**Kick-off: entry-level robot vacuum cleaner**

Our customer sells small household appliances under its own name through retail chains. The chains reopen the price every year, so the customer will reopen ours. It wants a robot vacuum cleaner for flats with hard floors and thin rugs. This is a cheap product: of two solutions that both work, we take the cheaper, and parts should repeat. Volume is 50,000 a year.

We are a plastics moulder with a hand-assembly line. We stock one grade of foam sheet, and the line has screwdrivers but no time for adjusting.

**Targets**

- Pass under furniture 85 mm off the floor and turn on the spot between legs 340 mm apart. Parts that bend may reach further.
- Weigh no more than 2.1 kg empty. Hold 0.1 kg of dirt in at least 0.25 litre.
- Run on 14.4 V, draw 19 W while cleaning and last 1.5 hours on a charge.
- Drive at 0.25 m/s or more and cross sills of 6 mm.
- Keep its drive on the floor when a chair foot props the body 15 mm above its normal height.
- Sweep to within 20 mm of a room's corner.
- Give at least 700 Pa with the inlet blocked. Fine dust must stay in the machine.
- Stop at stairs, when picked up, and when it touches furniture ahead with no more than 3 N.
- The owner empties it without tools. A service shop changes the battery with screwdrivers only.
- Meet IEC 60335-2-2.

**Must work with**

- The customer's dock: two contacts on 80 mm centres, 19 V, 0.6 A, with a 38 kHz infrared beacon.
- The customer's adaptor: the same supply on a 5.5 x 2.1 mm plug.

It need not map rooms.

# The design

## What a 2 kg robot meets on the floor

I budget 1.9 kg, so with dirt it weighs 19.6 N. A drive wheel never carries more than half, 9.8 N. The caster carries about 4 N.

On a 6 mm sill, a 65 mm tyre has a lever of √(32.5² − 26.5²) = 18.8 mm. That asks 9.8 × 0.0188 = 0.18 N m per wheel. Falling off the sill, the caster's 4 N drops 6 mm; stopped within 0.7 mm, it peaks near 70 N (estimate).

## Four choices that fix the plan

| Question | Chosen | Rejected | Why it loses |
|---|---|---|---|
| Outline | round, 301 mm | square front | at 300 mm wide, turning within 340 mm ends it 80 mm ahead of the axle; the caster stands at 105 mm |
| Pick-up | two side brushes, narrow inlet | powered roller | 5 W more makes 24 W: 34.6 Wh / 24 = 1.4 h |
| Battery | cells two high, on edge | cells flat | 37.6 mm deep; bin and caster recess leave 29.5 mm |
| Wheels | sprung trailing arms | fixed axles | the wheels hang clear when the body is propped |

## Sweeping into a corner, without a roller

The brushes sit 125 mm from the centre, near the diagonals, and their tufts reach 76 mm. A corner lies about 213 mm out, so some 12 mm stays unswept. Both turn inward, toward a 27 x 72 mm mouth. A soft scraper behind it ends 1.5 mm above the floor.

## Air down to the vents

The mouth narrows to 10 x 66 mm. At an estimated 6 L/s the air moves there at 9 m/s. A rubber flap keeps dirt in the bin; mesh and a HEPA element follow.

The 55 mm impeller at 13,000 rpm has a tip speed of 37 m/s: ½ × 1.2 × 37.4² = 840 Pa sealed. Two half-turn volutes blow down into walled rooms over the vents, so the exhaust bypasses the electronics.

## Drives

| Axis | Needed | Available |
|---|---|---|
| Wheel, 63.2:1 | 0.18 N m on a sill | 2.6 mN m × 63.2 × 0.8 = 0.13 rated; about 0.45 at the 0.58 A limit |
| Side brush, 21.3:1 | 0.2 N drag × 0.076 m = 0.015 N m (estimate) | 1.1 mN m × 21.3 × 0.85 = 0.020 N m |
| Fan, direct | 7.5 W / 1,361 rad/s = 5.5 mN m | 6 mN m |

Three equal compound gears per wheel save moulds. The last pinion is the weak link: 0.45 N m on a 12 mm radius is 37.5 N, about 54 MPa at the tooth root, against roughly 65 MPa yield for acetal. The current limit caps that load; fatigue and warmth must still be tested in repeated stalls. Each wheel shaft runs in two sintered bushes, centred 14 mm apart.

## Wheels that follow the floor

The arm pivots 45 mm ahead of the axle and drops 30°, or 23 mm. Its spring pulls 5.9 N at 33 mm above the pivot, giving 4.4 N at the tread. That is less than the wheel's load, so the body rides on its stops. At 15 mm of drop, 3.3 N remains.

A switch trips at 25° to report a lift. Hard traction over a sill can also drop the arms, so the controller waits 0.3 s before believing it.

The caster's bowl has a 45° ramp ahead of the roller. The stem's tip bears on a bridge 2.1 x 3.7 mm over a 4.1 mm bore: 70 × 4.1 / 4 / 4.8 = 15 MPa, against about 40 MPa yield for ABS; repeated drops are to be tested.

## Feeling furniture and stairs

The bumper slides back 4 mm against two levers. Each flag reaches its light barrier after about 2 mm. The springs then resist with 2 × 1.66 × 12 / 29.2 = 1.4 N, plus friction. At 0.3 m/s, 2 kg carries 0.09 J, and the springs absorb only about 0.006 J in 4 mm, so the front eyes must slow it to about 0.07 m/s before contact; to be tested. The bumper has no sideways travel; infrared eyes cover the sides.

Three sensors look down, ahead and to each side. With the caster swung forward, the front one leads its contact by 22.5 mm: 75 ms at 0.3 m/s. Nothing looks down behind, so the robot may reverse only over floor it has just crossed.

## Emptying

The lid opens 99° and the bin lifts out by its handle. Shut, the lid presses the bin onto the inlet seal. A 1 mm ridge, 160 mm round, sinks into foam at 10 kPa: 1.6 N, light enough for a push latch.

## Materials and processes

| Pieces | Material | Process | What it asks of the shape |
|---|---|---|---|
| Chassis, shells, bumper, bin, housings, wheel hubs | ABS | injection moulding | 0.6° typical draft, 3° where steel shuts on steel |
| Windows, lens | PC | injection moulding | gates out of the light |
| Gears, levers, impeller, caster holder | acetal | injection moulding | simple partings |
| Brush hubs | PP over nylon tufts | overmoulding | parting follows the arms |
| Scraper | TPE | injection moulding | lip strips out |
| Tyres | natural rubber | compression moulding | parting at the middle rib |
| Bumper strip, bin flap | EPDM | die cutting | flat sheet |
| Seals, exhaust foam | foam | die cutting | one grade, flat |
| Charging pads | brass, nickel-plated | stamping | fold-over tabs |
| Wheel shafts | C10C steel | cold heading | hexagon formed in the die |
| Caster stem | 11SMnPb30 | turning | 4 mm bright bar |
| Springs | spring steel | coiling | – |
| Boards | FR4 | reflow | – |

Motors, battery, switches, latch, HEPA element, bushes, pins and screws are bought.

## Power and wiring

Four 18650 cells give 14.4 V × 2.4 Ah = 34.6 Wh. The draw is 10 W for the fan, 6 W for the wheels, 1.9 W for the brushes and 1.2 W for the electronics: 19.1 W.

A fuse and a rocker switch feed the drives. The charger stops outside 0 to 45 °C. Pads and jack each feed it through a diode. Infrared receivers find the dock's beacon.

Long leads lie in slots across the floor ribs. The top's leads have enough slack to be plugged while it is held 100 mm up.

## Assembly and service

Wheel modules, brush drives and fan are built first, then screwed into the chassis from above, followed by the main board. Nothing is adjusted, but press fits, glue, solder and two ultrasonic welds need equipment beyond screwdrivers, which must be provided. The top closes with six screws from below. Bumper, battery, hatch, scraper and brushes follow. Five screws release the hatch and battery. The caster pulls out of a spring clip for cleaning.

## Check against the brief

- **Furniture gap:** met; 76 mm at the bumper's top edge, under 85 mm.
- **Turning between legs:** met; the rubber strip sweeps a 302 mm circle, the stiff arms of the side brushes 316 mm.
- **Mass:** not shown; 1.9 kg is a budget against 2.1 kg. The parts must be added up; to be weighed.
- **Dirt:** met, about 0.3 L against 0.25 L; its 0.1 kg is in the 19.6 N.
- **14.4 V:** met.
- **19 W:** 0.1 W over, at 19.1 W; to be tested. A fan 3% slower saves 0.9 W and leaves 790 Pa.
- **1.5 h:** 34.6 / 19.1 = 1.8 h with new cells; to be tested.
- **Speed:** 88 rpm × 204 mm = 0.30 m/s; met by calculation.
- **6 mm sill:** torque suffices for short peaks, but the tyres need friction of 0.71 and the brush arms, 4.6 mm up, must flex. To be tested; if they fail, softer tyres or higher arms.
- **Propped 15 mm:** met; the wheels drop 23 mm and the switch trips near 19 mm.
- **Corner:** met, about 12 mm.
- **700 Pa:** 840 Pa calculated; to be tested.
- **Fine dust:** to be tested; the one grade of foam must seal the ports and yet let the exhaust through. If it can't, take a closed grade and drop the exhaust foam.
- **Stairs, lift and 3 N contact:** to be tested, the contact at reduced speed.
- **Emptying and battery change:** met.
- **Dock and adaptor:** contacts and plug met; homing to be tested.
- **IEC 60335-2-2:** to be tested.
- **Cost:** not costed; moulds and parts must be priced at 50,000 a year before release.

design.py (build123d, millimetres) builds the pieces and their assembly, and ends with product, the parts list, where each made piece names the folder of its shop programs. Its other words: bodies: what moves as one, the first standing still; joins: how the copies of a body hold; joints: a tree, each at 0 in the pose drawn; stops: copies that meet at the end of a range; couples: gears, screws, belts and cables; followers: pushed along until they touch; rolls: how it runs on the floor; springs: their two ends; cables: drawn only; order: each copy with the way it comes from, and how far; show: about six seconds of the product at work; along: threaded on before the wire is fixed; bends: pressed aside as the other moves; limbs: a latch, tab or flap that bends as part of its piece; yearly: how many are made in a year; spec: the ratings, loads, sizes and flows of such a product; drives: what moves each axis; tools: tool points with their payload. Part 1 of 4:

FILE: design.py
"""Robot vacuum cleaner with two side brushes and a direct suction inlet. X forward, Y left, Z up."""
import math
from functools import cache

from build123d import *


SIDES = (1, -1)  # left, right
DRAFT = 0.6
SHUT_OFF = 3  # lean of the edges along which the halves of a mould shut on each other
WALL = 2.8
RIB = 1.8
PILOT_SUNK, PILOT_SMALL, PILOT_LARGE = 1.6, 1.75, 2.3  # cored holes for 2, 2.2 and 2.9 thread-forming screws
CLEAR_SMALL, CLEAR_LARGE = 2.6, 3.4
BOSS_SMALL, BOSS_LARGE = 4.4, 6
PIN_D, PIN_GRIP, PIN_FLOOR = 2, 2.8, 0.7

# Body
BODY_R = 150
Z_FLOOR, Z_SEAM, Z_SKIRT, Z_DECK, Z_CROWN = 10, 24, 41, 70, 75
Z_INSIDE = Z_FLOOR + WALL
DECK_T = 2.4
FLAT_R, BEVEL = 122, 0.35  # flat underside, and the rise per millimetre outside it
STEP_R, Z_SHELF = 135, 20.5  # step in which the bumper's retainer runs
REAR_END_X = -13
FRONT_R, FRONT_X = 142.5, -4  # wall behind the bumper
SKID_X, SKID_R = -103, 31
TONGUE_W, Z_TONGUE = 52, 38
WELLS = [(-124, 57), (-36.5, 134), (101, 69)]  # screw wells on the left side
WELL_D, Z_WELL_SEAT, Z_WELL_TOP = 8.6, 55.5, 58
VENTS = [(-54.5, 80.5, 40), (-65, 72, 37), (-73.5, 63.5, 35), (-80, 54.5, 33.5), (-86, 45.5, 32)]  # x, y, length
VENT_ANGLE, VENT_W, VENT_SLIT, Z_VENT, Z_VENT_ROOF = 173, 6.2, 2.6, 14.1, 15.7
EXHAUST, EXHAUST_T = [(-48.5, 84), (-85, 37), (-119.5, 39), (-119.5, 49.5), (-96, 88)], 6  # the walled room over the left vents
FLOOR_RIBS = [((-45, 47), (-45, 98)), ((-24, 47), (-24, 86)), ((-8, 47), (-8, 79)), ((-45, 66), (2, 66)), ((-45, 96), (-104, 96)),
              ((-60, 22), (-134, 22)), ((-76, -2), (-76, 47.6)), ((-124, -2), (-124, 22))]
GUSSET_ANGLES = (130, 145, 167, 176)
DECK_RIBS = [((-61, 40), (-134, 40)), ((-61, 47), (-98, 100)), ((-45, 48), (-45, 130)), ((-45, 83), (-112, 83)), ((-118, -2), (-118, 40))]
RAMP_X, RAMP_Y, RAMP_W, RAMP_ANGLE = 88, 41, 24, 8
PAD_X, PAD_Y, PAD_SIZE, PAD_CORNER, PAD_T = 102, 40, 16, 1.2, 0.4
PAD_TAB_X, PAD_TAB_W, PAD_TAB_Y, PAD_FOLD = 5, 3, 8.4, 2.5
PAD_TAB_H = WALL + PAD_FOLD + 0.3

# Top
COVER_R, COVER_DROP = 138.5, 2.7
TRIM_X, TRIM_R = -11, 109
LID_X, LID_R, LID_FRONT, LID_GAP, LID_T = -5, 99.7, 69.5, 0.7, 3
LID_TAPER = 0.4  # degrees by which the lid thins toward the rear, which leaves the latch its overtravel
PANEL_X0, PANEL_X1, PANEL_Y = 73, 102, 66
LENS_X0, LENS_Y, KEY_PITCH = 84, 53.5, 25
PANEL_GATE_X = 93  # the gates of the key panel and the lens lie side by side under the lens's left edge
Z_PANEL_UNDER = 72.3
HINGE_X, HINGE_Y, HINGE_W, HINGE_STUB, STUB_L, LID_ANGLE = 76, 72, 6, 4, 2.4, 99
THROAT_R, HINGE_R, HINGE_WEB, HEEL_R, Z_HEEL, Z_LID_PAD = 15.5, 22, 2, 25.5, 65.5, 70.4
HOLD_DOWN_X, HOLD_DOWN_Y, BIN_RIB_Y, BIN_PLAY = 45, 22, 28, 0.15
LATCH_X, LATCH_SIZE, Z_LATCH, Z_LATCH_SNAP = -95, 8, (59, 67.5), 65
COVER_SCREWS = [(126, 0), (70, 105), (70, -105), (-62, 112), (-62, -112), (-131, 0)]
Z_COVER_BOSS = 65
TRIM_PEGS = [(-112, 0), (-75, 79), (-75, -79), (15, 102.2), (15, -102.2)]
TRIM_PEG_D = 2.2
SWITCH_ANGLE, SWITCH_W, Z_SWITCH_TOP, SWITCH_FACE_R = -119.5, 27, 49, 145.8
ROCKER_AT, JACK_AT = (-6.3, 38.5), (6.3, 40.5)
SWITCH_FLANGE, SWITCH_T, Z_SWITCH_GUIDE = 16, 1.8, 27.5  # half the flange's width

# Bumper
BUMPER_END_X, BUMPER_TRAVEL = -8, 4
Z_BUMPER, Z_BUMPER_FLANGE, Z_BUMPER_TOP, Z_RETAINER = 23, 72.9, 76, 17.5
BUMPER_IN_R, BUMPER_LEAN, BUMPER_FLANGE_R, RETAINER_R = 147.5, 0.7, 137, 140.5
BUMPER_SCREW_R, BUMPER_SCREW_ANGLES = 146.3, (-88.7, -48, -14, 14, 48, 88.7)
WINDOW_PITCH, WINDOW_W, WINDOW_H, WINDOW_Z, WINDOW_T = 58.3, 141, 17, 50, 1.2
WINDOW_LUG_W, WINDOW_LUG_T, WINDOW_LUG_R = 6, 1.6, 145.6  # a lug on each window's upper edge passes through the bumper; the gate lies on it, behind the wall
STRIP_R, STRIP_T, STRIP_ANGLE, STRIP_Z, STRIP_H, STRIP_CORNER = 149.5, 1.5, 86, 27, 11, 3
HOOK_X, HOOK_T, HOOK_Y, Z_HOOK_GUIDE = 3.3, 1.6, 140.6, 34
LEDGE_R, LEDGE_T, LEDGE_ANGLES = 147, 2.1, ((17.5, 42), (51, 61))  # ledges of the shelf, which hold the retainer down
KEEPER, Z_KEEPER = (0, 6, 135.8, 137.5), 25  # a lug at each end of the retainer, which keeps the bumper from spreading
LEVER_PIVOT, LEVER_L, LEVER_NOSE_ANGLE, LEVER_NOSE_T, LEVER_NOSE_YS = (124, 30), 28, 24, 2.4, (55.5, 61.5)
PUSH_RIB_R, PUSH_RIB_T = 145.6, 1.2  # a rib in the bumper pushes each lever's flat nose straight back, so that the lever follows its own side
LEVER_Z, LEVER_H, LEVER_POST_D = 29.5, 5, 4.4
BUMP_SPRING_X, BUMP_SPRING_Y, BUMP_SPRING_D, BUMP_SPRING_L = 97, 42, 6, 22
BARRIER_ANGLE, BARRIER_EAR, Z_BARRIER, FLAG_GAP = 124, 6.5, 22, 3.5  # the flag rests that many degrees short of the beam

# Sensors and boards
EYE_ANGLES, EYE_R, EYE_W, EYE_H, EYE_T, EYE_Z = (-76, -38, 0, 38, 76), 138, 28, 16, 1, 42
HOOD_W, HOOD_H, HOOD_L, HOOD_PITCH, BEACON_W = 25, 11, 7, 8.7, 6.6
EYE_PITCH, PLUG_H, DISPLAY_PLUG_Y, ENCODER_PLUG_R = 10, 3, 30, 10
CLIFFS = [(135.5, 0), (139, 76), (139, -76)]  # radius, angle
Z_CLIFF, CUP_L, CUP_W, CUP_H, CUP_NOSE, CUP_WINDOW = 14, 22, 8, 8, 1.6, (19, 5)
PANE, CUP_DIVIDER = (7, 2.8), 1.2
PANE_FLANGE, CUP_FLOOR, Z_PANE = (8.3, 5.5), 1.1, 2.1
MAIN_OUTLINE = [(61, -56), (106, -56), (122, -38), (122, 38), (106, 56), (61, 56)]
MAIN_PLUGS = {"battery": (69, 56, 90), "left wheel": (82, 56, 90), "fan": (94, 56, 90), "left brush": (110.6, 50.8, 41.6), "left bumper": (117, 43.6, 41.6),
              "obstacles": (122, 25, 0), "display": (122, 7.5, 0), "floor": (122, -12, 0), "pads": (122, -27, 0), "right bumper": (117, -43.6, -41.6),
              "right brush": (110.6, -50.8, -41.6), "switch": (94, -56, -90), "right wheel": (82, -56, -90), "jack": (69, -56, -90)}  # mouth and its direction
MAIN_SCREWS, Z_MAIN, MAIN_T = [(90, -34), (90, 34), (109, -18), (109, 18)], 55, 1.6
DISPLAY_X0, DISPLAY_X1, DISPLAY_Y, Z_DISPLAY, DISPLAY_T = 74, 104, 40, 63.4, 1.2
DISPLAY_SCREWS = [(80, -24), (80, 24)]
TOUCH_X, TOUCH_YS, TOUCH_D = 80, (-36, -12, 12, 36), 4.5

# Hatch, inlet and battery
HATCH = [(27.6, 43), (54, 52), (54, 68), (77, 70), (81, 66)]  # left half
HATCH_SCREW, Z_HATCH_SEAT, Z_LEDGE = (83.2, 47.5), 13.4, 13.3
SCRAPER_X, SCRAPER_YS, SCRAPER_T, Z_SCRAPER_EDGE = 30.7, (-25, 0, 25), 1.5, 1.5
Z_SCRAPER_FLANGE, Z_SCRAPER_SEAT = 11.3, 12.2
HATCH_GATE_Y, HATCH_GATE_W, SCRAPER_GATE = 12, 6, (31.8, -12)
MOUTH, THROAT = (36, 63, 36), (37, 47, 33)  # x0, x1, half width
Z_THROAT, INLET_WALL = 24.6, 2.2
PACK_X, PACK_T, PACK_L, PACK_H, PACK_BOARD, Z_PACK = 71.1, 18.9, 133, 37.6, 2.6, 14  # four sleeved 18650 cells; their board stands out of the valley at the rear
BAY_W, BAY_L, Z_BAY, BAY_ROOF, PACK_BOARD_YS, ALCOVE_Y = 20.4, 134.6, 52.2, 1.6, (-35, 46), 50  # an alcove between the wheel motors takes the pack's board and plug
WIRE_SLOT_YS, WIRE_SLOT_W, Z_WIRE = (54.5, 60.5), 4.4, 19

# Drive wheels
TYRE_D, TYRE_W, TYRE_Y, TREAD, TREAD_COUNT, RIM_D = 65, 15.4, 106.7, 2.6, 32, 52
TYRE_STRETCH, TYRE_KEYS, KEY_W, KEY_H, KEY_L = 0.8, 8, 2.4, 1, 6.5
WHEEL_HOLE, ARM_HOLE = (-34, 38.9, 103.3, 125), (-17, 25.5, 87, 104)
AXLE, PIVOT, DROP_ANGLE = (0, TYRE_D / 2), (45, 30), 30  # x, z
ARM_Y, ARM_FLOOR, ARM_DEPTH, ARM_COVER = 87.8, 2, 16, 1.6
SLEEVE_D, STUB_D, LUG_D, BUSH_D, BUSH_L, SHAFT_D, SHAFT_AF = 28.4, 8, 4.4, 9, 5, 5, 4
PINION_TEETH, IDLER_TEETH, WHEEL_TEETH, BRUSH_TEETH = 12, 32, 40, 36
WHEEL_MODULE, BRUSH_MODULE, SHIFT, BACKLASH = 0.6, 0.5, 0.25, 0.05
WHEEL_FACE, WHEEL_PINION_FACE, WHEEL_LAYERS = 2.6, 4.4, (2.6, 5.6, 8.6, 11.6)
HUB_FACE = TYRE_Y + TYRE_W - ARM_Y
SHAFT_FROM, SHAFT_HEX, SHAFT_TO = 2.2, 23.5, HUB_FACE - 1.8
HORN, HORN_D, HORN_T = (52, 63.3), 6.5, 2.4
HOUSING = [(-36.5, 85), (63.2, 85), (63.2, 108.8), (41.5, 108.8), (41.5, 127.2), (-36.5, 127.2)]
HOUSING_SCREWS, Z_ARM_ROOF, Z_WHEEL_ROOF = [(-41, 100), (50, 114), (-8, 80.5)], 59.8, 67.5
ROOF_GAP = (-14, 14, 105.7, 124.4)  # over the tyre, where the deck closes the housing
SPRING_PEG_X, SPRING_PEG_D, WHEEL_SPRING_D = -29, 3.6, 5.4
DROP_SWITCH, DROP_TERMINAL = (5, 79.5, 23.2), 5.08
DROP_HINGE, DROP_LEVER, DROP_LIFT, DROP_STROKE = (-5.4, 5.3), 23, 16, 15.5
MOTOR_D, MOTOR_SCREW_R, WHEEL_MOTOR_L, BRUSH_MOTOR_L, FAN_MOTOR_L = 24.4, 8.5, 30.8, 12.3, 12

# Side brushes
BRUSH_AT, BRUSH_PHASE, BRUSH_R = (86, 91), {1: 76, -1: 0}, 77
DISH_R, DISH_FLOOR_R, Z_DISH = 28, 14.5, 19
BRUSH_HUB_D, Z_HUB_FACE, Z_HUB_PARTING, Z_HUB_TOP = 25, 11, 13.2, 18.2
BRUSH_ARM_R, BRUSH_ARM_W, Z_ARM_TIP, TUFT_W, TUFT_T = 33, 6, 6.2, 14, 1.4
POST_AF, Z_POST, JOURNAL_D = 5.5, 14, 7
Z_BOX, Z_BOX_EAR, Z_BOX_RIM, Z_BOX_TOP = 23.4, 32.8, 34.4, 36.2
BRUSH_FACE, BRUSH_PINION_FACE, BRUSH_LAYERS = 2.2, 3.2, (25.1, 28.1, 30.9)
BOX_SCREWS = [(80, 106), (100.5, 83), (66.5, 74.5)]

# Caster
CASTER_X, RECESS_D, Z_RECESS, HOLDER_D, Z_HOLDER = 105, 45, 30, 42, 4
HOLDER_FOOT_D, HOLDER_FOOT_X, Z_HOLDER_KNEE = 32.6, -4.1, 12.5
ROLLER_D, ROLLER_W, ROLLER_CROWN, TRAIL, REFLECTOR_W = 19, 18, 2.4, 8, 5
STEM_D, Z_STEM, Z_STEM_TOP, Z_SOCKET, CASTER_EYE_X = 4, 22.5, 50.6, 54.3, 94
CLIP_L, CLIP_WIRE, Z_CLIP, BRIDGE_W, BRIDGE_FILLET = 14, 0.8, 46.4, 2.1, 1

# Fan and bin
FAN_X, Z_FAN, Z_FAN_RIM, Z_FAN_COVER, Z_DUCT = -104, 26.5, 41, 43, 56.5
IMPELLER_D, EYE_D, Z_IMPELLER, Z_BLADES, BLADES = 55, 28, 29.5, 38.8, 9
BLADE_R, BLADE_CENTRE, BLADE_ENDS = 33, (-23.5, 0), (18.5, 53)  # curved back; seen from above it turns clockwise, the way that the volute widens
VOLUTE_R, VOLUTE_SHIFT, VOLUTE_ANGLE = 38.5, 7, 115  # two half turns; the left one ends at that angle
DIFFUSERS = [[(-8, 47.5), (-2, 69), (24, 69), (24, 25.2)], [(8, -47.5), (18, -69), (-2, -69), (-16.5, -44), (-19, -28)]]  # walls from each throat round to the other half turn
OUTLETS = [[(0, 44), (-4, 50), (0.5, 66.5), (21.5, 66.5), (21.5, 44)], [(2, -40), (14.5, -66.5), (-1, -66.5), (-13.5, -45), (-13.5, -40)]]  # down to the vents
FAN_MOUNTS, FAN_SCREWS = [(34, 96.5), (34, -96.5), (-27, -32)], [(25, 70), (25.5, 33), (-34, 31), (-30, -23), (19, -70), (34, -31)]
DUCT_END_X, DUCT_Y, DUCT_R, PORT_Y, PORT_Z = -60.3, 25.8, 17.5, 24, (43, 55)
BIN_X0, BIN_X1, BIN_Y, BIN_WALL, Z_BIN_RIM, Z_BIN_COVER = -58.5, 53, 45.5, 2, 62.3, 64.3
BIN_GATE, BIN_GATE_D = (-12, 0), 3  # under the middle of the bin's floor
BIN_STEP_X, Z_BIN_STEP, Z_CHIMNEY, Z_WELL_FOOT, GRIP_XS = 24, 27.7, 36, 26, (5, 33)
FILTER_X, FILTER_T, FILTER_FLANGE, HEPA_W, HEPA_H = -49, 12, 2.5, 79, 43
CATCH_X, CATCH_W, CATCH_T, Z_CATCH, Z_CATCH_TIP, CHANNEL, CHANNEL_W, BEAD_W, BEAD_H = -2, 14, 1.3, 51, 43, 6.5, 22, 7, 0.8
BIN_HINGE_Y, BIN_HINGE_XS, KNUCKLE_D, KNUCKLE_W, BIN_COVER_ANGLE, LATCH_BEND = -48.5, (-36, 30), 5.4, 4, 185, 6
HANDLE_X, HANDLE_Z, HANDLE_Y, HANDLE_REACH, HANDLE_T = -8, 68.35, 37.5, 36, 4  # it hangs over the bin's centre of mass
LAND = 1  # width of the ridges that sink into the gasket and the inlet's seal
SEAL_T = 3


# ---------------------------------------------------------------- sketches and features

def polar(r, angle, centre=(0, 0)):
    return centre[0] + r * math.cos(math.radians(angle)), centre[1] + r * math.sin(math.radians(angle))


def bearing_to(a, b):
    return math.degrees(math.atan2(b[1] - a[1], b[0] - a[0]))


def both(points):
    """Points of the left side, then their mirror images."""
    return [(x, s * y) for s in SIDES for x, y in points]


def outline(points, radius=0):
    """A face through corners (x, y) or (x, y, corner radius)."""
    if sum(a[0] * b[1] - b[0] * a[1] for a, b in zip(points, points[1:] + points[:1])) < 0:
        points = points[::-1]
    corners = [Vector(*p[:2]) for p in points]
    edges, ends = [], []
    for k, (here, p) in enumerate(zip(corners, points)):
        r = p[2] if len(p) > 2 else radius
        back, on = (corners[k - 1] - here).normalized(), (corners[(k + 1) % len(corners)] - here).normalized()
        half = math.radians(back.get_angle(on)) / 2
        a, b = (here + way * (r / math.tan(half)) for way in (back, on))
        ends.append((a, b, Edge.make_three_point_arc(a, here + (back + on).normalized() * (r / math.sin(half) - r), b) if r else None))
    for (_, b, arc), (a, _, _) in zip(ends, ends[1:] + ends[:1]):
        edges += ([arc] if arc else []) + ([Edge.make_line(b, a)] if (a - b).length > 1e-6 else [])
    return Face(Wire(edges))


def rect(x0, x1, y0, y1, radius=0):
    return outline([(x0, y0), (x1, y0), (x1, y1), (x0, y1)], radius)


def oblong(length, width, radius=0):
    return rect(-length / 2, length / 2, -width / 2, width / 2, radius)


def bar(a, b, width, round_ends=False):
    """A strip from a to b."""
    over = width / 2 * round_ends
    return Pos(*a) * Rot(0, 0, bearing_to(a, b)) * rect(-over, math.dist(a, b) + over, -width / 2, width / 2, over)


def disc(d, at=(0, 0)):
    return Pos(*at) * Face(Wire.make_circle(d / 2))


def hexagon(across_flats):
    return outline([polar(across_flats / math.sqrt(3), 60 * k) for k in range(6)])


def inset(face, by):
    return Face(face.outer_wire().offset_2d(-by)) if by else face


def prism(sketch, z0, z1, draft=0):
    """The sketch drawn from z0 to z1, narrowing toward z1 by the draft."""
    face = sketch.faces()[0]
    face = face if face.normal_at().Z > 0 else -face
    way = (0, 0, abs(z1 - z0))
    solid = Solid.extrude_taper(face, way, draft) if draft else Solid.extrude(face, way)
    return Pos(0, 0, z0) * (solid if z1 > z0 else solid.mirror(Plane.XY))


def cone(at, d, z0, z1, draft=0):
    """A round post of diameter d at z0; a positive draft narrows it toward z1."""
    plane = Plane((*at, z0), x_dir=(1, 0, 0), z_dir=(0, 0, 1 if z1 > z0 else -1))
    high = abs(z1 - z0)
    return Solid.make_cone(d / 2, d / 2 - high * math.tan(math.radians(draft)), high, plane) if draft else Solid.make_cylinder(d / 2, high, plane)


def taper(height, angle=SHUT_OFF):
    """How far a face at that angle leans over that height."""
    return height * math.tan(math.radians(angle))


def edges_at(shape, z):
    return shape.edges().filter_by_position(Axis.Z, z - 0.001, z + 0.001)


def eased(solid, z, radius):
    """The solid with its edges at that height rounded."""
    return solid.fillet(radius, edges_at(solid, z))


def rounded(solid, radius, *levels):
    """The solid with all its edges rounded, but those at these heights."""
    sharp = [e for z in levels for e in edges_at(solid, z)]
    return solid.fillet(radius, [e for e in solid.edges() if e not in sharp])


def rooted(solids, z, radius, way=1):
    """What stands on a face at z (or hangs from it, with way -1), with a fillet all round its foot, on a thin slab inside that face."""
    body = (prism(oblong(4 * BODY_R, 4 * BODY_R), z - 0.5 * way, z) + solids).solid()
    return body.fillet(radius, [e for e in edges_at(body, z) if e.length < 3 * BODY_R])


def boss(at, d, z0, z1, radius):
    """A drafted post of diameter d on a face at z0, with a fillet at its root."""
    r, sunk = d / 2, z0 - math.copysign(0.3, z1 - z0)
    return turned([(0, sunk), (r + radius, sunk), (r + radius, z0), (r, z0, radius), (r - taper(abs(z1 - z0), DRAFT), z1), (0, z1)], at)


def rib(a, b, thick, z0, z1, radius):
    """A drafted wall from a to b on a face at z0, with fillets at its root."""
    half = [(thick / 2 + radius, z0 - 0.3, 0), (thick / 2 + radius, z0, 0), (thick / 2, z0, radius), (thick / 2 - taper(z1 - z0, DRAFT), z1, 0)]
    return Pos(*a) * Rot(0, 0, bearing_to(a, b)) * ahead(outline(half + [(-y, z, r) for y, z, r in half[::-1]]), 0, math.dist(a, b))


def turned(profile, at=(0, 0), a0=0, a1=360):
    """A profile (r, z) revolved about a vertical axis."""
    return Pos(*at) * Rot(0, 0, a0) * Solid.revolve(Plane.XZ * outline(profile), a1 - a0, Axis.Z)


def across(sketch, y0, y1):
    """A sketch in (x, z) drawn from y0 to y1."""
    return Solid.extrude(Pos(0, y0, 0) * (Plane.XZ * sketch), (0, y1 - y0, 0))


def ahead(sketch, x0, x1):
    """A sketch in (y, z) drawn from x0 to x1."""
    return Solid.extrude(Pos(x0, 0, 0) * (Plane.YZ * sketch), (x1 - x0, 0, 0))


def mirrored(*solids):
    return [*solids, *(s.mirror(Plane.XZ) for s in solids)]


def cut(shapes):
    for shape in shapes if isinstance(shapes, list) else [shapes]:
        add(shape, mode=Mode.SUBTRACT)


def pad(sketches, z0, z1, draft=0):
    add([prism(s, z0, z1, draft) for s in (sketches if isinstance(sketches, list) else [sketches])])


def pocket(sketches, z0, z1, draft=0):
    add([prism(s, z0, z1, draft) for s in (sketches if isinstance(sketches, list) else [sketches])], mode=Mode.SUBTRACT)


def posts(points, d, z0, z1, draft=0):
    add([cone(p, d, z0, z1, draft) for p in points])


def holes(points, d, z0, z1, draft=0):
    add([cone(p, d, z0, z1, draft) for p in points], mode=Mode.SUBTRACT)


def pilots(points, d, z, depth):
    """Cored holes for thread-forming screws, from a face at z; a negative depth goes down."""
    holes(points, d + 0.08, z, z + depth, DRAFT)


def countersinks(points, z, way):
    """Seats for 2 mm countersunk screws in a face at z that looks along way."""
    add([turned([(0, z + way), (2.05, z + way), (2.05, z), (1.15, z - 0.9 * way), (1.15, z - 3 * way), (0, z - 3 * way)], p) for p in points], mode=Mode.SUBTRACT)


def fence(sketch, thick, z0, z1):
    """A wall on the sketch's outline, drafted on both sides."""
    lean = abs(z1 - z0) * math.tan(math.radians(DRAFT))
    return prism(sketch, z0, z1, DRAFT) - prism(inset(sketch, thick - lean), z1, z0, DRAFT)


def involute(module, teeth, shift):
    """A spur gear's outline, 20 degrees, with a tooth on +x."""
    pitch, alpha = module * teeth / 2, math.radians(20)
    base, tip, root = pitch * math.cos(alpha), pitch + module * (0.9 + shift), pitch - module * (1.2 - shift)
    thick = module * (math.pi / 2 + 2 * shift * math.tan(alpha)) - BACKLASH

    def half(r):
        phi = math.acos(min(base / r, 1))
        return math.degrees(thick / (2 * pitch) + math.tan(alpha) - alpha - math.tan(phi) + phi)

    low, step, edges = max(base, root), 360 / teeth, []
    for k in range(teeth):
        up, down = ([polar(r, k * step + s * half(r)) for r in (root, low, (low + tip) / 2, tip)] for s in (-1, 1))
        for flank in (up, down):
            edges += [Edge.make_three_point_arc(*flank[1:])] + ([Edge.make_line(*flank[:2])] if low > root else [])
        edges += [Edge.make_line(up[3], down[3]), Edge.make_line(down[0], polar(root, (k + 1) * step - half(root)))]
    return Face(Wire(edges))


def mesh_phases(centres, first_teeth, first_phase):
    """The angle of each gear of a train, from its output to the motor's pinion."""
    phases, teeth = [first_phase], first_teeth
    for a, b in zip(centres, centres[1:]):
        way = bearing_to(a, b)
        phases.append(way + 180 + 180 / PINION_TEETH - (phases[-1] - way) * teeth / PINION_TEETH)
        teeth = IDLER_TEETH
    return phases


# ---------------------------------------------------------------- places worked out from the sizes

def wheel_train():
    """Axle, three gear pins and motor, as (x, z)."""
    stage, last = (WHEEL_MODULE * (PINION_TEETH + z) / 2 for z in (IDLER_TEETH, WHEEL_TEETH))
    first = polar(stage, 130, PIVOT)
    second = polar(stage, 160, first)
    span = math.dist(second, AXLE)
    third = polar(stage, bearing_to(second, AXLE) - math.degrees(math.acos((stage**2 + span**2 - last**2) / (2 * stage * span))), second)
    return [AXLE, third, second, first, PIVOT]


def brush_train():
    """Brush, two gear pins and motor on the left side."""
    stage, last = (BRUSH_MODULE * (PINION_TEETH + z) / 2 for z in (IDLER_TEETH, BRUSH_TEETH))
    second = polar(last, 220, BRUSH_AT)
    first = polar(stage, -28, second)
    return [BRUSH_AT, second, first, polar(stage, 115, first)]


WHEEL_TRAIN, BRUSH_TRAIN = wheel_train(), brush_train()
WHEEL_ROOMS, BRUSH_ROOMS = (13.3, 11, 11, 11, 13.7), (10, 9, 9, 5)  # radius of the case's room about each gear
ARM_SCREWS = [polar(16.2, a, AXLE) for a in (165, 240, 315)] + [polar(16.4, 78, PIVOT)]
WHEEL_MOTOR_TURN, BRUSH_MOTOR_TURN = 40, 160
LUG = WHEEL_TRAIN[2]
LUG_DOWN = polar(math.dist(PIVOT, LUG), bearing_to(PIVOT, LUG) + DROP_ANGLE, PIVOT)
SPRING_Y = ARM_Y + HORN_T / 2
WHEEL_SPRING_L = HORN[0] - HORN_D / 2 - SPRING_PEG_X - SPRING_PEG_D / 2
PUSH_RIB_TIP = polar(PUSH_RIB_R, LEVER_NOSE_ANGLE)
LEVER_NOSE_X = PUSH_RIB_TIP[0] - PUSH_RIB_T / 2 - 0.1
LEVER_ELBOW, BARRIER_AT = polar(LEVER_L, 100, LEVER_PIVOT), polar(LEVER_L, BARRIER_ANGLE, LEVER_PIVOT)
BARRIER_SCREW = polar(BARRIER_EAR, BARRIER_ANGLE - 90, BARRIER_AT)
BUMPER_SCREWS = [polar(BUMPER_SCREW_R, a) for a in BUMPER_SCREW_ANGLES]
CLIFF_PLACES = [Rot(0, 0, a) * Pos(r, 0) * Rot(0, 0, 90) for r, a in CLIFFS]
CASTER_EYE_PLACE = Pos(CASTER_EYE_X, 0) * Rot(0, 0, 90)
EYE_PLACES = [Pos(FRONT_X, 0) * Rot(0, 0, a) for a in EYE_ANGLES]
Z_PAD = Z_FLOOR + (PAD_X - RAMP_X) * math.tan(math.radians(RAMP_ANGLE))
WHEEL_RATIO = (IDLER_TEETH / PINION_TEETH) ** 3 * WHEEL_TEETH / PINION_TEETH
BRUSH_RATIO = (IDLER_TEETH / PINION_TEETH) ** 2 * BRUSH_TEETH / PINION_TEETH


# ---------------------------------------------------------------- skins

@cache
def underside(t, top):
    """The body's lower skin, set in by t."""
    rim, z = BODY_R - t, Z_FLOOR + t
    z_rim = Z_FLOOR + t * math.hypot(1, BEVEL) + BEVEL * (rim - FLAT_R)
    with BuildPart() as reach:
        pad(rect(-2 * BODY_R, REAR_END_X - t + (top - Z_SEAM) / 50, -2 * BODY_R, 2 * BODY_R), top, 0, 1.15)
        add(turned([(0, 0), (STEP_R - t - 0.7, 0), (STEP_R - t + 0.3, Z_SEAM), (0, Z_SEAM)]))
        posts([(FRONT_X, 0)], 2 * (FRONT_R - t), Z_SHELF + t, top)
    with BuildPart() as skin:
        add(turned([(0, z), (FLAT_R - 0.17 * t, z, 30 - t), (rim, z_rim, 3 - t), (rim, top), (0, top)], a0=90, a1=450))
        add(reach.part, mode=Mode.INTERSECT)
        add(turned([(0, z), (SKID_R - t / 2, z, 4 - t), (SKID_R + 5 - t / 2, z + 8), (0, z + 8)], (SKID_X, 0)))
        flare = 0.3 * t
        cut([turned([(0, 0), (DISH_R + flare + 1.5, 0), (DISH_R + flare + 1.5, z - 1), (DISH_FLOOR_R + flare, Z_DISH + t, 4 + t), (0, Z_DISH + t)], p) for p in both([BRUSH_AT])])
        ramp = Pos(RAMP_X, RAMP_Y, z) * Rot(0, -RAMP_ANGLE, 0)
        cut(mirrored(ramp * prism(rect(-20, 50, -RAMP_W / 2 - t - 3, RAMP_W / 2 + t + 3), -12, 0, 14)))
    return skin.part


@cache
def dome(t=0):
    """All that lies under the crowned top, set in by t."""
    radius = (COVER_R**2 + COVER_DROP**2) / (2 * COVER_DROP)
    with BuildPart() as crown:
        with BuildSketch(Plane.XZ):
            with BuildLine():
                RadiusArc((0, Z_CROWN - t), (BODY_R, Z_CROWN - t - radius + math.sqrt(radius**2 - BODY_R**2)), radius)
                Polyline((BODY_R, Z_CROWN - t - radius + math.sqrt(radius**2 - BODY_R**2)), (BODY_R, 0), (0, 0), (0, Z_CROWN - t))
            make_face()
        revolve(axis=Axis.Z)
    return crown.part


def hatch_plate(gap):
    return inset(outline(HATCH + [(x, -y) for x, y in HATCH[::-1]], 1.5), -gap)


def hatch_outline(gap=0):
    ears = [disc(9.4 + 2 * gap, p) for p in both([HATCH_SCREW])]
    return (hatch_plate(gap) + ears + rect(78, 86, -14 - gap, 14 + gap) - disc(RECESS_D + 2 - 2 * gap, (CASTER_X, 0))).faces()[0]


def tongue_room(gap):
    """What the chassis's rear tongue takes out of the top shell's wall, grown by gap."""
    half = TONGUE_W / 2 + gap + taper((Z_TONGUE - Z_SEAM) / 2 + 1)  # its sides lean
    return prism(rect(-BODY_R - 3, -BODY_R + 8, -half, half), Z_SEAM - 1, Z_TONGUE + gap, SHUT_OFF)


def vent_lines():
    return [((x, y), polar(length, VENT_ANGLE, (x, y))) for x, y, length in VENTS]


def chassis_pockets(t):
    """Screw wells, caster recess and battery bay, which rise from the underside, grown by t."""
    wells = [cone(p, WELL_D + 1.6 * t, Z_FLOOR - 1, Z_WELL_SEAT + t * (Z_WELL_TOP - Z_WELL_SEAT) / WALL, DRAFT) for p in both(WELLS)]
    recess = eased(cone((CASTER_X, 0), RECESS_D + 2 * t, Z_FLOOR - 1, Z_RECESS + t, 1.5), Z_RECESS + t, WALL / 2 + t)
    bay = prism(Pos(PACK_X, 0) * oblong(BAY_W + 1.6 * t, BAY_L + 1.1 * t, 1 + t), Z_FLOOR - 1, Z_BAY + BAY_ROOF * t / WALL, 0.5)
    alcove = prism(rect(PACK_X - BAY_W / 2 - PACK_BOARD + 0.3 - 0.8 * t, PACK_X, -ALCOVE_Y - 0.8 * t, ALCOVE_Y + 0.8 * t, 1 + t), Z_FLOOR - 1, Z_BAY + BAY_ROOF * t / WALL, 0.5)
    return [*wells, recess, bay, alcove]


def hatch_room():
    """What the hatch and its duct take out of the chassis."""
    return [prism(hatch_outline(0.3), Z_FLOOR - 1, Z_LEDGE), *(cone(p, 8.6, Z_FLOOR, Z_HATCH_SEAT) for p in both([HATCH_SCREW])),
            prism(rect(SCRAPER_X + 2.6, PACK_X, -MOUTH[2] - 4.1, MOUTH[2] + 4.1), Z_FLOOR, 19.5, SHUT_OFF),
            *mirrored(prism(rect(62, 82, 56, 71), Z_FLOOR, Z_PACK + 3.2, SHUT_OFF) & prism(hatch_plate(0.55), Z_FLOOR, 20, SHUT_OFF))]


def hatch_gate_room():
    """A pocket in the ledge, which clears the vestiges of the gates of the hatch and of the scraper's clamp."""
    return prism(Pos(HATCH[0][0], HATCH_GATE_Y) * oblong(3.2, HATCH_GATE_W + 3, 0.5), Z_LEDGE + 2, Z_FLOOR + 1, SHUT_OFF)


def clip_windows():
    """They open the caster's socket to its clip, and leave a bridge on which the stem's tip bears."""
    return mirrored(prism(rect(CASTER_X - 6, CASTER_X + 6, BRIDGE_W / 2, 6), Z_SOCKET, Z_CLIP - CLIP_WIRE / 2, SHUT_OFF))


def cliff_rooms():
    """Rooms of the sensor cups, each with a notch that clears the vestige of the cup's gate."""
    room = prism(oblong(CUP_L + 0.7, CUP_W + 0.7, 1.2), Z_SKIRT + 1, Z_CLIFF + CUP_NOSE, DRAFT)
    notch = prism(Pos(0, CUP_W / 2) * oblong(4, 1.8), Z_SEAM + 1, Z_CLIFF + CUP_NOSE + CUP_H - 1.4, DRAFT)
    return [place * (room + notch) for place in CLIFF_PLACES]


def caster_bore():
    return eased(cone((CASTER_X, 0), STEM_D + 0.5, Z_RECESS - 1, Z_STEM_TOP, 0.5), Z_STEM_TOP, BRIDGE_FILLET)


def exhaust_outline(grown=0):
    return inset(outline(EXHAUST, 3), -grown)


def pad_place(side):
    return Pos(PAD_X, side * PAD_Y, Z_PAD) * Rot(0, -RAMP_ANGLE, 0)


def cradles():
    """Thickened seats for the gear arm's sleeve and stub."""
    return [rect(PIVOT[0] - 16.5, PIVOT[0] + 16.5, ARM_Y - 4, ARM_Y - 0.3), rect(PIVOT[0] - 6, PIVOT[0] + 7, ARM_Y + ARM_DEPTH + ARM_COVER + 0.3, ARM_Y + 21.7)]


def cradle_bores():
    return [across(disc(SLEEVE_D + 0.3, PIVOT), ARM_Y - 8, ARM_Y + 1), across(disc(STUB_D + 0.3, PIVOT), ARM_Y + ARM_DEPTH, ARM_Y + 23)]


# ---------------------------------------------------------------- chassis and what is fixed to it

def chassis_left_fittings():
    """Walls, bosses and seats that stand on the left half of the floor."""
    with BuildPart() as left:
        add(fence(outline(HOUSING, 3), 2, Z_FLOOR, PIVOT[1]))
        pad(cradles(), Z_FLOOR, PIVOT[1], DRAFT)
        posts(HOUSING_SCREWS, BOSS_LARGE, PIVOT[1], Z_FLOOR, -DRAFT)
        cut(cradle_bores())
        pocket(rect(LUG_DOWN[0] - 4, LUG_DOWN[0] + 4, ARM_Y - 5, ARM_Y), LUG_DOWN[1] - LUG_D / 2, PIVOT[1] + 1)  # stop for the dropped arm
        x, y, z = DROP_SWITCH
        pad([rect(x + s * 6.8 - 1.3, x + s * 6.8 + 1.3, y - 4.3, y + 4.3) for s in SIDES], Z_FLOOR, z + 1.4, DRAFT)
        pocket(Pos(x, y) * oblong(12.8, 5.75), z - 1.5, z + 3)
        posts(BOX_SCREWS, BOSS_SMALL, Z_BOX_EAR, Z_FLOOR, -DRAFT)
        posts([LEVER_PIVOT], LEVER_POST_D + 1.4, LEVER_Z - LEVER_H / 2 - 0.2, Z_FLOOR, -DRAFT)
        posts([LEVER_PIVOT], LEVER_POST_D, LEVER_Z - LEVER_H, LEVER_Z + LEVER_H / 2 + 0.2)
        pad(rect(BUMP_SPRING_X - 1.8, BUMP_SPRING_X + 3, BUMP_SPRING_Y - 4.8, BUMP_SPRING_Y + 4.8), Z_FLOOR, LEVER_Z + 3.5, DRAFT)
        pocket(rect(BUMP_SPRING_X - 0.04, BUMP_SPRING_X + 5, BUMP_SPRING_Y - 3.2, BUMP_SPRING_Y + 3.2), LEVER_Z + 4, LEVER_Z - 3.1, DRAFT)
        pocket(rect(BUMP_SPRING_X + 0.3, BUMP_SPRING_X + 5, BUMP_SPRING_Y - 2, BUMP_SPRING_Y + 2), LEVER_Z, Z_INSIDE + 2, DRAFT)
        posts([BARRIER_SCREW], BOSS_SMALL, Z_BARRIER, Z_FLOOR, -DRAFT)
        pad([bar(BARRIER_SCREW, BARRIER_AT, 1.6), bar(*(polar(LEVER_L + k, BARRIER_ANGLE, LEVER_PIVOT) for k in (-4.5, 6)), 1.6)], Z_FLOOR, Z_BARRIER, DRAFT)
        pad([bar(a, b, 1.6) for a, b in FLOOR_RIBS], Z_FLOOR, Z_SEAM - 3, DRAFT)
        pocket([rect(-48, -5, y - WIRE_SLOT_W / 2, y + WIRE_SLOT_W / 2) for y in WIRE_SLOT_YS], Z_SEAM, Z_WIRE - 2, 3)  # the long leads lie in these
        pad([bar(polar(129, a), polar(BODY_R - 2, a), 1.6) for a in GUSSET_ANGLES], Z_FLOOR, Z_SEAM - 0.5, DRAFT)
        pad(Sketch() + [bar(a, b, VENT_W + 4.8, True) for a, b in vent_lines()], Z_FLOOR - 1, Z_VENT_ROOF)
        add(fence(exhaust_outline(RIB), RIB, Z_FLOOR, Z_FAN))  # the fan's housing closes this room
        pad(bar(WELLS[0], polar(7.2, -31.5, WELLS[0]), 7), Z_FLOOR, Z_FAN - 0.5, DRAFT)
        posts([HATCH_SCREW], 11, Z_FLOOR, Z_HATCH_SEAT + 1.8, 2)
        posts([HATCH_SCREW], BOSS_SMALL + 0.4, Z_HATCH_SEAT, 20, DRAFT)
        pad(rect(BIN_X0 - 1, BIN_STEP_X, BIN_Y + 0.3, BIN_Y + 2.1), Z_FLOOR, Z_WELL_FOOT - 0.3, DRAFT)  # fence round the bin
        pilots(HOUSING_SCREWS, PILOT_LARGE, PIVOT[1], -11)
        pilots(BOX_SCREWS, PILOT_SMALL, Z_BOX_EAR, -8)
        pilots([LEVER_PIVOT], PILOT_SMALL, LEVER_Z + LEVER_H / 2 + 0.2, -8)
        pilots([BARRIER_SCREW], PILOT_SMALL, Z_BARRIER, -6)
    return left.part

@cache
def make_chassis():
    fan_mounts = [(FAN_X + x, y) for x, y in FAN_MOUNTS]
    scraper_screws = [(SCRAPER_X, y) for y in SCRAPER_YS]
    switch, rim = Rot(0, 0, SWITCH_ANGLE), BODY_R - WALL
    with BuildPart() as inside:
        posts([(CASTER_X, 0)], STEM_D + 5, Z_RECESS, Z_SOCKET, DRAFT)
        cut(clip_windows())
        posts([(CASTER_X + CLIP_L, 0)], BOSS_LARGE, Z_CLIP - CLIP_WIRE / 2, Z_RECESS + 1, -DRAFT)
        posts(MAIN_SCREWS, BOSS_SMALL - 0.2, Z_MAIN, Z_FLOOR, -0.5)
        pad([rect(PACK_X - 9, PACK_X + 7, y - 0.8, y + 0.8) for y in (-42, 0, 42)], Z_BAY + 0.5, Z_MAIN)
        pad([Pos(PACK_X - 1, s * (BAY_L / 2 + 0.4)) * oblong(15, 1.4) for s in SIDES], Z_BAY + 0.5, Z_HEEL - 1, DRAFT)  # keep the wires off the lid's goosenecks
        posts(fan_mounts, BOSS_LARGE, Z_FAN, Z_FLOOR, -DRAFT)
        pad(rect(BIN_X0 - 2.1, BIN_X0 - 0.3, -BIN_Y - 2.1, BIN_Y + 2.1), Z_FLOOR, Z_WELL_FOOT - 0.3, DRAFT)
        pad(rect(BIN_STEP_X + 1, SCRAPER_X + 2.5, -42, 42), Z_FLOOR, Z_LEDGE + 1.8, 2)  # ledge under which the hatch seats
        pad([rect(BIN_STEP_X - 0.5, BIN_STEP_X + 2, s * BIN_RIB_Y - 1, s * BIN_RIB_Y + 1) for s in SIDES], Z_FLOOR, Z_INSIDE + 1.5 * BIN_WALL + 2, 1)  # stops for the bin's foot
        posts(scraper_screws, BOSS_SMALL, Z_INSIDE, 20, DRAFT)
        pad([place * oblong(CUP_L + 7.8, CUP_W + 4.4, 3.8) for place in CLIFF_PLACES], Z_FLOOR, Z_SHELF + WALL, 1)
        pad([switch * rect(SWITCH_FACE_R - 6, SWITCH_FACE_R - SWITCH_T - 0.05, y - 0.9, y + 0.9) for y in (-15, 0, 15)], Z_FLOOR, Z_SWITCH_GUIDE - 0.5, DRAFT)  # back the switch panel's foot
        add([turned([(rim - 1.6, 15), (rim + 0.1, 15), (rim - 0.2, Z_SEAM + 2), (rim - 1.4, Z_SEAM + 2)], a0=a, a1=b) for a, b in ((110, 150), (210, 230))])  # lips that locate the top shell
    with BuildPart() as hollow:
        add(underside(WALL, Z_SKIRT))
        pad(oblong(3 * BODY_R, 3 * BODY_R), Z_SEAM, Z_CROWN)
        cut([*chassis_pockets(WALL), *mirrored(*chassis_left_fittings().solids()), *inside.solids()])
    with BuildPart() as front_wall:
        add(turned([(FRONT_R - WALL, Z_SEAM), (FRONT_R, Z_SEAM), (FRONT_R - 0.2, Z_SKIRT - 0.2), (FRONT_R - WALL + 0.2, Z_SKIRT - 0.2)], (FRONT_X, 0), -93.3, 93.3))
    with BuildPart() as chassis:
        add(underside(0, Z_DECK))
        cut(hollow.part)
        add(front_wall.part)
        add(turned([(BODY_R - WALL, Z_SEAM), (BODY_R, Z_SEAM), (BODY_R - 0.25, Z_TONGUE), (BODY_R - WALL + 0.2, Z_TONGUE)], a0=90, a1=270) & tongue_room(0))
        pad([place * oblong(CUP_L + 7, CUP_W + 3.6, 3.5) for place in CLIFF_PLACES], Z_SHELF + WALL, Z_CLIFF, 2)
        add(mirrored(prism(rect(HOOK_X - 9, HOOK_X + 4, HOOK_Y - 2.6, HOOK_Y), Z_SHELF + 1, Z_HOOK_GUIDE, DRAFT)))  # guides the bumper sideways
        ledge = [(FRONT_R - 1, Z_SHELF), (LEDGE_R, Z_SHELF), (LEDGE_R, Z_SHELF + LEDGE_T), (FRONT_R - 1, Z_SHELF + LEDGE_T)]
        add(mirrored(*(turned(ledge, (FRONT_X, 0), *angles) for angles in LEDGE_ANGLES)))
        x0, x1, y0, y1 = KEEPER
        cut(mirrored(prism(rect(x0 - BUMPER_TRAVEL - 0.6, x1 + 0.6, y0 - 0.45, y1 + 0.45), Z_SHELF - 0.1, Z_SHELF + WALL + 1)))  # the retainer's lugs run here
        cut(chassis_pockets(0))
        cut(hatch_room())
        cut(hatch_gate_room())
        holes([BIN_GATE], BIN_GATE_D + 5, Z_INSIDE, Z_INSIDE - 0.7, 45)  # a dimple clears the vestige of the bin's gate
        cut(cliff_rooms())
        pocket([place * oblong(CUP_WINDOW[0] + 0.2, CUP_WINDOW[1] + 0.2, 1) for place in CLIFF_PLACES], Z_FLOOR, Z_SHELF)
        pocket(CASTER_EYE_PLACE * oblong(CUP_WINDOW[0] + 0.2, CUP_WINDOW[1] + 0.2, 1), Z_RECESS - 1, Z_SOCKET)
        cut(mirrored(prism(rect(*WHEEL_HOLE, 1.5), Z_FLOOR - 1, Z_INSIDE + 4), prism(rect(*ARM_HOLE, 1.5), Z_FLOOR - 1, Z_INSIDE + 1)))
        add(mirrored(*(prism(bar(a, b, VENT_W + 0.4, True), Z_FLOOR - 1, Z_VENT, 3) for a, b in vent_lines())), mode=Mode.SUBTRACT)
        slits = [Pos(*polar((VENT_W - VENT_SLIT) / 2 - 0.2, VENT_ANGLE + 90)) * bar(a, b, VENT_SLIT) for a, b in vent_lines()]
        add(mirrored(*(prism(s, Z_VENT - 1, Z_VENT_ROOF + 1) for s in slits)), mode=Mode.SUBTRACT)
        slot = rect(HOOK_X - HOOK_T / 2 - BUMPER_TRAVEL - 0.21, HOOK_X + HOOK_T / 2 + 0.21, HOOK_Y - 0.5, FRONT_R + 2)
        cut(mirrored(prism(slot, Z_SKIRT, Z_BUMPER - 0.25, 0.5)))  # the bumper's hooks run here
        cut(mirrored(prism(Rot(0, 0, LEVER_NOSE_ANGLE) * rect(132, 145, -7, 8), Z_SKIRT, LEVER_Z - 4, 1)))
        pocket([Pos(PAD_X + PAD_TAB_X - 0.4, s * PAD_Y + k * (PAD_TAB_Y + 0.45)) * oblong(PAD_TAB_W + 1.6, 1.3) for s in SIDES for k in SIDES], Z_FLOOR, Z_PAD + WALL + 2)  # slots for the pads' tabs
        holes(both([BRUSH_AT]), 12, Z_FLOOR, Z_BOX)
        holes(both(WELLS), CLEAR_LARGE, Z_WELL_SEAT - 1, Z_WELL_TOP)
        cut(caster_bore())
        pilots([(CASTER_X + CLIP_L, 0)], PILOT_SMALL, Z_CLIP - CLIP_WIRE / 2, -7.5)
        pilots(MAIN_SCREWS, PILOT_SMALL, Z_MAIN, -8)
        pilots(fan_mounts, PILOT_LARGE, Z_FAN, -9)
        pilots(both([HATCH_SCREW]), PILOT_SMALL, Z_HATCH_SEAT, 7)
        pilots(scraper_screws, PILOT_SUNK, Z_LEDGE, 7.5)
        pocket(Pos(PACK_X - 3, PACK_L / 2 - 5.5) * oblong(12, 8, 1.5), Z_BAY - 1, Z_MAIN)  # way for the battery's lead
    return chassis.part


def inlet(t):
    """The suction duct's passage, grown by t."""
    sections = [Pos(0, 0, z) * rect(x0 - t, x1 + 1.45 * t, -y - t, y + t, 4 + t) for (x0, x1, y), z in ((MOUTH, Z_FLOOR), (THROAT, Z_THROAT))]
    return Solid.make_loft([s.outer_wire() for s in sections], ruled=True)


def scraper_line(back):
    """The scraper's run from tip to tip, set back by that much."""
    left = [(46.5 - 0.45 * back, 43.5 + 0.7 * back), (MOUTH[0] - 1.6 - back, 37 + 0.5 * back)]
    return left + [(x, -y) for x, y in left[::-1]]


def scraper_flange(gap=0):
    return inset(outline(scraper_line(5.7) + scraper_line(0)[::-1]), -gap)


def behind_scraper(back):
    """All that lies behind the scraper's line, set back by that much, from wing tip to wing tip."""
    (x, y), corner = scraper_line(back)[:2]
    left = [(0, 60), polar(12, 122.7, polar(1.2, 28.2, (x, y))), polar(1.2, 28.2, (x, y)), corner]
    return outline(left + [(x, -y) for x, y in left[::-1]])


def make_hatch():
    with BuildPart() as hatch:
        add(underside(0, Z_SEAM))
        cut(underside(WALL, Z_SEAM + 5))
        add(prism(hatch_outline(), Z_FLOOR - 1, Z_SEAM - 1), mode=Mode.INTERSECT)
        add(rooted(inlet(INLET_WALL), Z_INSIDE, 1) & prism(rect(SCRAPER_X, PACK_X, -MOUTH[2] - 5, MOUTH[2] + 5), Z_FLOOR, Z_THROAT))
        posts(both([HATCH_SCREW]), 8, Z_FLOOR + 1, Z_HATCH_SEAT)
        ledge = inset(behind_scraper(0), -1.6) & hatch_outline()
        pad(ledge, Z_INSIDE - 1, Z_LEDGE)
        add(rooted(inlet(INLET_WALL), Z_LEDGE, 0.8) & prism(ledge, Z_INSIDE, Z_THROAT))
        pad([rect(PACK_X - 4, PACK_X + 5, y - 0.7, y + 0.7) for y in (-54, -20, 20, 54)], Z_INSIDE - 1, Z_PACK)  # the battery rests on these
        cut(inlet(0))
        seat = prism(behind_scraper(-0.1), Z_FLOOR - 1, Z_SCRAPER_SEAT)
        cut(seat.fillet(0.5, edges_at(seat, Z_SCRAPER_SEAT).filter_by_position(Axis.X, SCRAPER_X, PACK_X).filter_by_position(Axis.Y, -44, 44)))  # the soft flange beds into this corner
        holes([SCRAPER_GATE], 2.4, Z_FLOOR, Z_PACK)  # clears the vestige of the scraper's gate
        holes(both([HATCH_SCREW]), 5.4, Z_FLOOR - 1, Z_FLOOR + 1.9)
        holes(both([HATCH_SCREW]), CLEAR_SMALL, Z_FLOOR, Z_PACK)
        holes([(SCRAPER_X, y) for y in SCRAPER_YS], 2.3, Z_FLOOR, Z_PACK)
        add(across(outline([(74.5, Z_FLOOR + 0.5), (74.5, Z_FLOOR), (80, Z_FLOOR - 2, 0.6), (81, Z_FLOOR), (81, Z_FLOOR + 0.5)]), -1.5, 1.5))  # finger nib
    return hatch.part


def scraper_blade(lean, thick, z):
    return Pos(lean, 0, z) * outline(scraper_line(thick) + scraper_line(0)[::-1])


SCRAPER_LEAN = 3


def make_scraper():
    with BuildPart() as scraper:
        pad(scraper_flange(), Z_SCRAPER_FLANGE, Z_SCRAPER_SEAT)
        loft([scraper_blade(0, SCRAPER_T, Z_SCRAPER_FLANGE), scraper_blade(0, SCRAPER_T, Z_FLOOR), scraper_blade(SCRAPER_LEAN, 0.9, Z_SCRAPER_EDGE)], ruled=True)
        holes([(SCRAPER_X, y) for y in SCRAPER_YS], 2.1, Z_FLOOR, Z_SCRAPER_SEAT)
    return scraper.part


def make_scraper_clamp():
    """It lies flush in the hatch and grips the scraper's flange from tip to tip."""
    with BuildPart() as clamp:
        pad(behind_scraper(SCRAPER_T + 0.1) & hatch_outline(), Z_FLOOR, Z_SCRAPER_SEAT)
        pocket(behind_scraper(0) - behind_scraper(5.8), Z_SCRAPER_FLANGE, Z_SCRAPER_SEAT)
        pocket(scraper_flange(0.1), Z_SCRAPER_FLANGE, Z_SCRAPER_SEAT)
        countersinks([(SCRAPER_X, y) for y in SCRAPER_YS], Z_FLOOR, -1)
    return clamp.part


def charging_pad(folded):
    """The pad with its two tabs upright, as stamped, or folded over the chassis."""
    t, r, y = PAD_T, PAD_T, PAD_TAB_Y
    if folded:
        tab = [(y - 2, -t), (y + t, -t, r + t), (y + t, WALL + t, t + 0.1), (y - PAD_FOLD, WALL + t), (y - PAD_FOLD, WALL), (y, WALL, 0.1), (y, 0, r), (y - 2, 0)]
    else:
        tab = [(y - 2, -t), (y + t, -t, r + t), (y + t, PAD_TAB_H), (y, PAD_TAB_H), (y, 0, r), (y - 2, 0)]
    with BuildPart() as plate:
        pad(oblong(PAD_SIZE, PAD_SIZE, PAD_CORNER), -t, 0)
        add(mirrored(ahead(outline(tab), PAD_TAB_X - PAD_TAB_W / 2, PAD_TAB_X + PAD_TAB_W / 2)))
    return plate.part


def make_charging_pad():
    return charging_pad(True)


def make_sensor_cup():
    """Lamp and eye each have a black room of their own; the wall between them runs from the board to the nose."""
    with BuildPart() as cup:
        pad(oblong(CUP_L + 0.15, CUP_W + 0.15, 1), CUP_H, 0, DRAFT)
        pad(oblong(*CUP_WINDOW, 1), 0, -CUP_NOSE)
        pocket([Pos(s * EYE_PITCH / 2, 0) * oblong(EYE_PITCH - CUP_DIVIDER, CUP_W - 2, 0.5) for s in SIDES], CUP_H, CUP_FLOOR, DRAFT)
        pocket([Pos(s * EYE_PITCH / 2, 0) * oblong(*PANE, 0.5) for s in SIDES], CUP_FLOOR, -CUP_NOSE)
    return cup.part


def make_sensor_window():
    with BuildPart() as pane:
        pad(oblong(*PANE_FLANGE, 0.6), CUP_FLOOR, Z_PANE)
        pad(oblong(PANE[0] - 0.1, PANE[1] - 0.1, 0.5), CUP_FLOOR, -CUP_NOSE + 0.3, 1)
    return pane.part


def make_obstacle_hood():
    """Black tunnels for the lamps, the dock's receiver and the eyes, so that the bumper's window mirrors no light from one to another."""
    with BuildPart() as hood:
        pad(oblong(HOOD_W, HOOD_H, 1), 0, HOOD_L, DRAFT)
        pocket(oblong(BEACON_W, HOOD_H - 2.4, 0.5), 0, HOOD_L, 1)
        for s in SIDES:
            loft([Pos(s * HOOD_PITCH, 0, z) * oblong(w, h, 0.5) for z, w, h in ((0, 5.4, HOOD_H - 2.4), (HOOD_L, 3.6, HOOD_H - 3))], ruled=True, mode=Mode.SUBTRACT)
    return hood.part


def make_exhaust_foam():
    with BuildPart() as foam:
        pad(exhaust_outline(-0.3), 0, EXHAUST_T)
    return foam.part


def make_switch_panel():
    """Its face looks along +z; y is the robot's height."""
    w = SWITCH_W / 2 - 0.3
    with BuildPart() as panel:
        pad(rect(-SWITCH_FLANGE, SWITCH_FLANGE, Z_SEAM + 0.1, Z_SWITCH_TOP + 2.5), -SWITCH_T, 0)
        pad(rect(-w, w, Z_SEAM + 0.1, Z_SWITCH_TOP - 0.2), 0, 3)
        pocket(rect(-w + 1.2, w - 1.2, Z_SEAM + 1.5, Z_SWITCH_TOP - 1.4, 0.5), 0, 4)
        pocket(Pos(*ROCKER_AT) * oblong(8.5, 13.5), -2, 1)
        holes([JACK_AT], 8.1, -2, 1)
    return panel.part


# ---------------------------------------------------------------- top

def bin_outline(t=0):
    return rect(BIN_X0 + t, BIN_X1 - t, -BIN_Y + t, BIN_Y - t, 6 - t)


def shell_hollows(t):
    """Bin well, screw cups, latch socket and the rooms for fingers and for the bin's hinge, which sink from the deck, grown by t."""
    well = prism(bin_outline(-1.1 - 0.9 * t), Z_DECK, Z_WELL_FOOT, 1)
    cups = [cone(p, BOSS_SMALL + 0.6 + 1.5 * t, Z_DECK, Z_COVER_BOSS - 0.7 * t, 1) for p in COVER_SCREWS]
    socket = prism(Pos(LATCH_X, 0) * oblong(LATCH_SIZE + 0.2 + 1.5 * t, LATCH_SIZE + 0.2 + 1.5 * t), Z_DECK, Z_LATCH[0] - 0.7 * t, DRAFT)
    z_grip, z_hinge = Z_DECK - 8 - t, Z_BIN_RIM - 7.5 - t
    grip = prism(rect(GRIP_XS[0] - t, GRIP_XS[1] + t, BIN_Y - 10, BIN_Y + 16 + t, 4 + t), Z_DECK, z_grip, 15)
    hinge = prism(rect(BIN_HINGE_XS[0] - 8 - t, BIN_HINGE_XS[1] + 8 + t, 10 - BIN_Y, BIN_HINGE_Y - 4.5 - t, 2 + t), Z_DECK, z_hinge, 1)
    return [well, *cups, socket, *mirrored(eased(grip, z_grip, DECK_T / 2 + 0.7 * t)), eased(hinge, z_hinge, DECK_T / 2 + t)]


def shell_notches():
    """Openings in the walls, all open downward; their sides lean."""
    duct, eye = DUCT_Y + 3.6 + taper(Z_DUCT + 3.5 - Z_SEAM), HOOD_W / 2 + 0.1 + taper(EYE_Z + (EYE_H + HOOD_H) / 2 - Z_SEAM + 1)
    return [tongue_room(0.3),
            prism(rect(BIN_X0 - 6.5, BIN_X0 + 2.5, -duct, duct), Z_SEAM, Z_DUCT + 3.5, SHUT_OFF),
            *mirrored(prism(rect(LATCH_X - 2.6, LATCH_X + 2.6, LATCH_SIZE / 2 - 1, LATCH_SIZE), Z_LATCH[0] - 3, Z_LATCH_SNAP, SHUT_OFF)),
            *(place * prism(rect(EYE_R - 4.5, FRONT_R + 3, -eye, eye), Z_SEAM - 1, EYE_Z + EYE_H, SHUT_OFF) for place in EYE_PLACES)]


def switch_opening(reach=BODY_R + 3):
    """The opening for the switch panel, out to that radius."""
    half = SWITCH_W / 2 + 0.2
    side = outline([(-half, Z_SEAM - 1), (half, Z_SEAM - 1), (half - 0.3, Z_SWITCH_TOP), (0.3 - half, Z_SWITCH_TOP)])
    return Rot(0, 0, SWITCH_ANGLE) * ahead(side, BODY_R - WALL - 2, reach)


SHELL_TURN = -90 - SWITCH_ANGLE
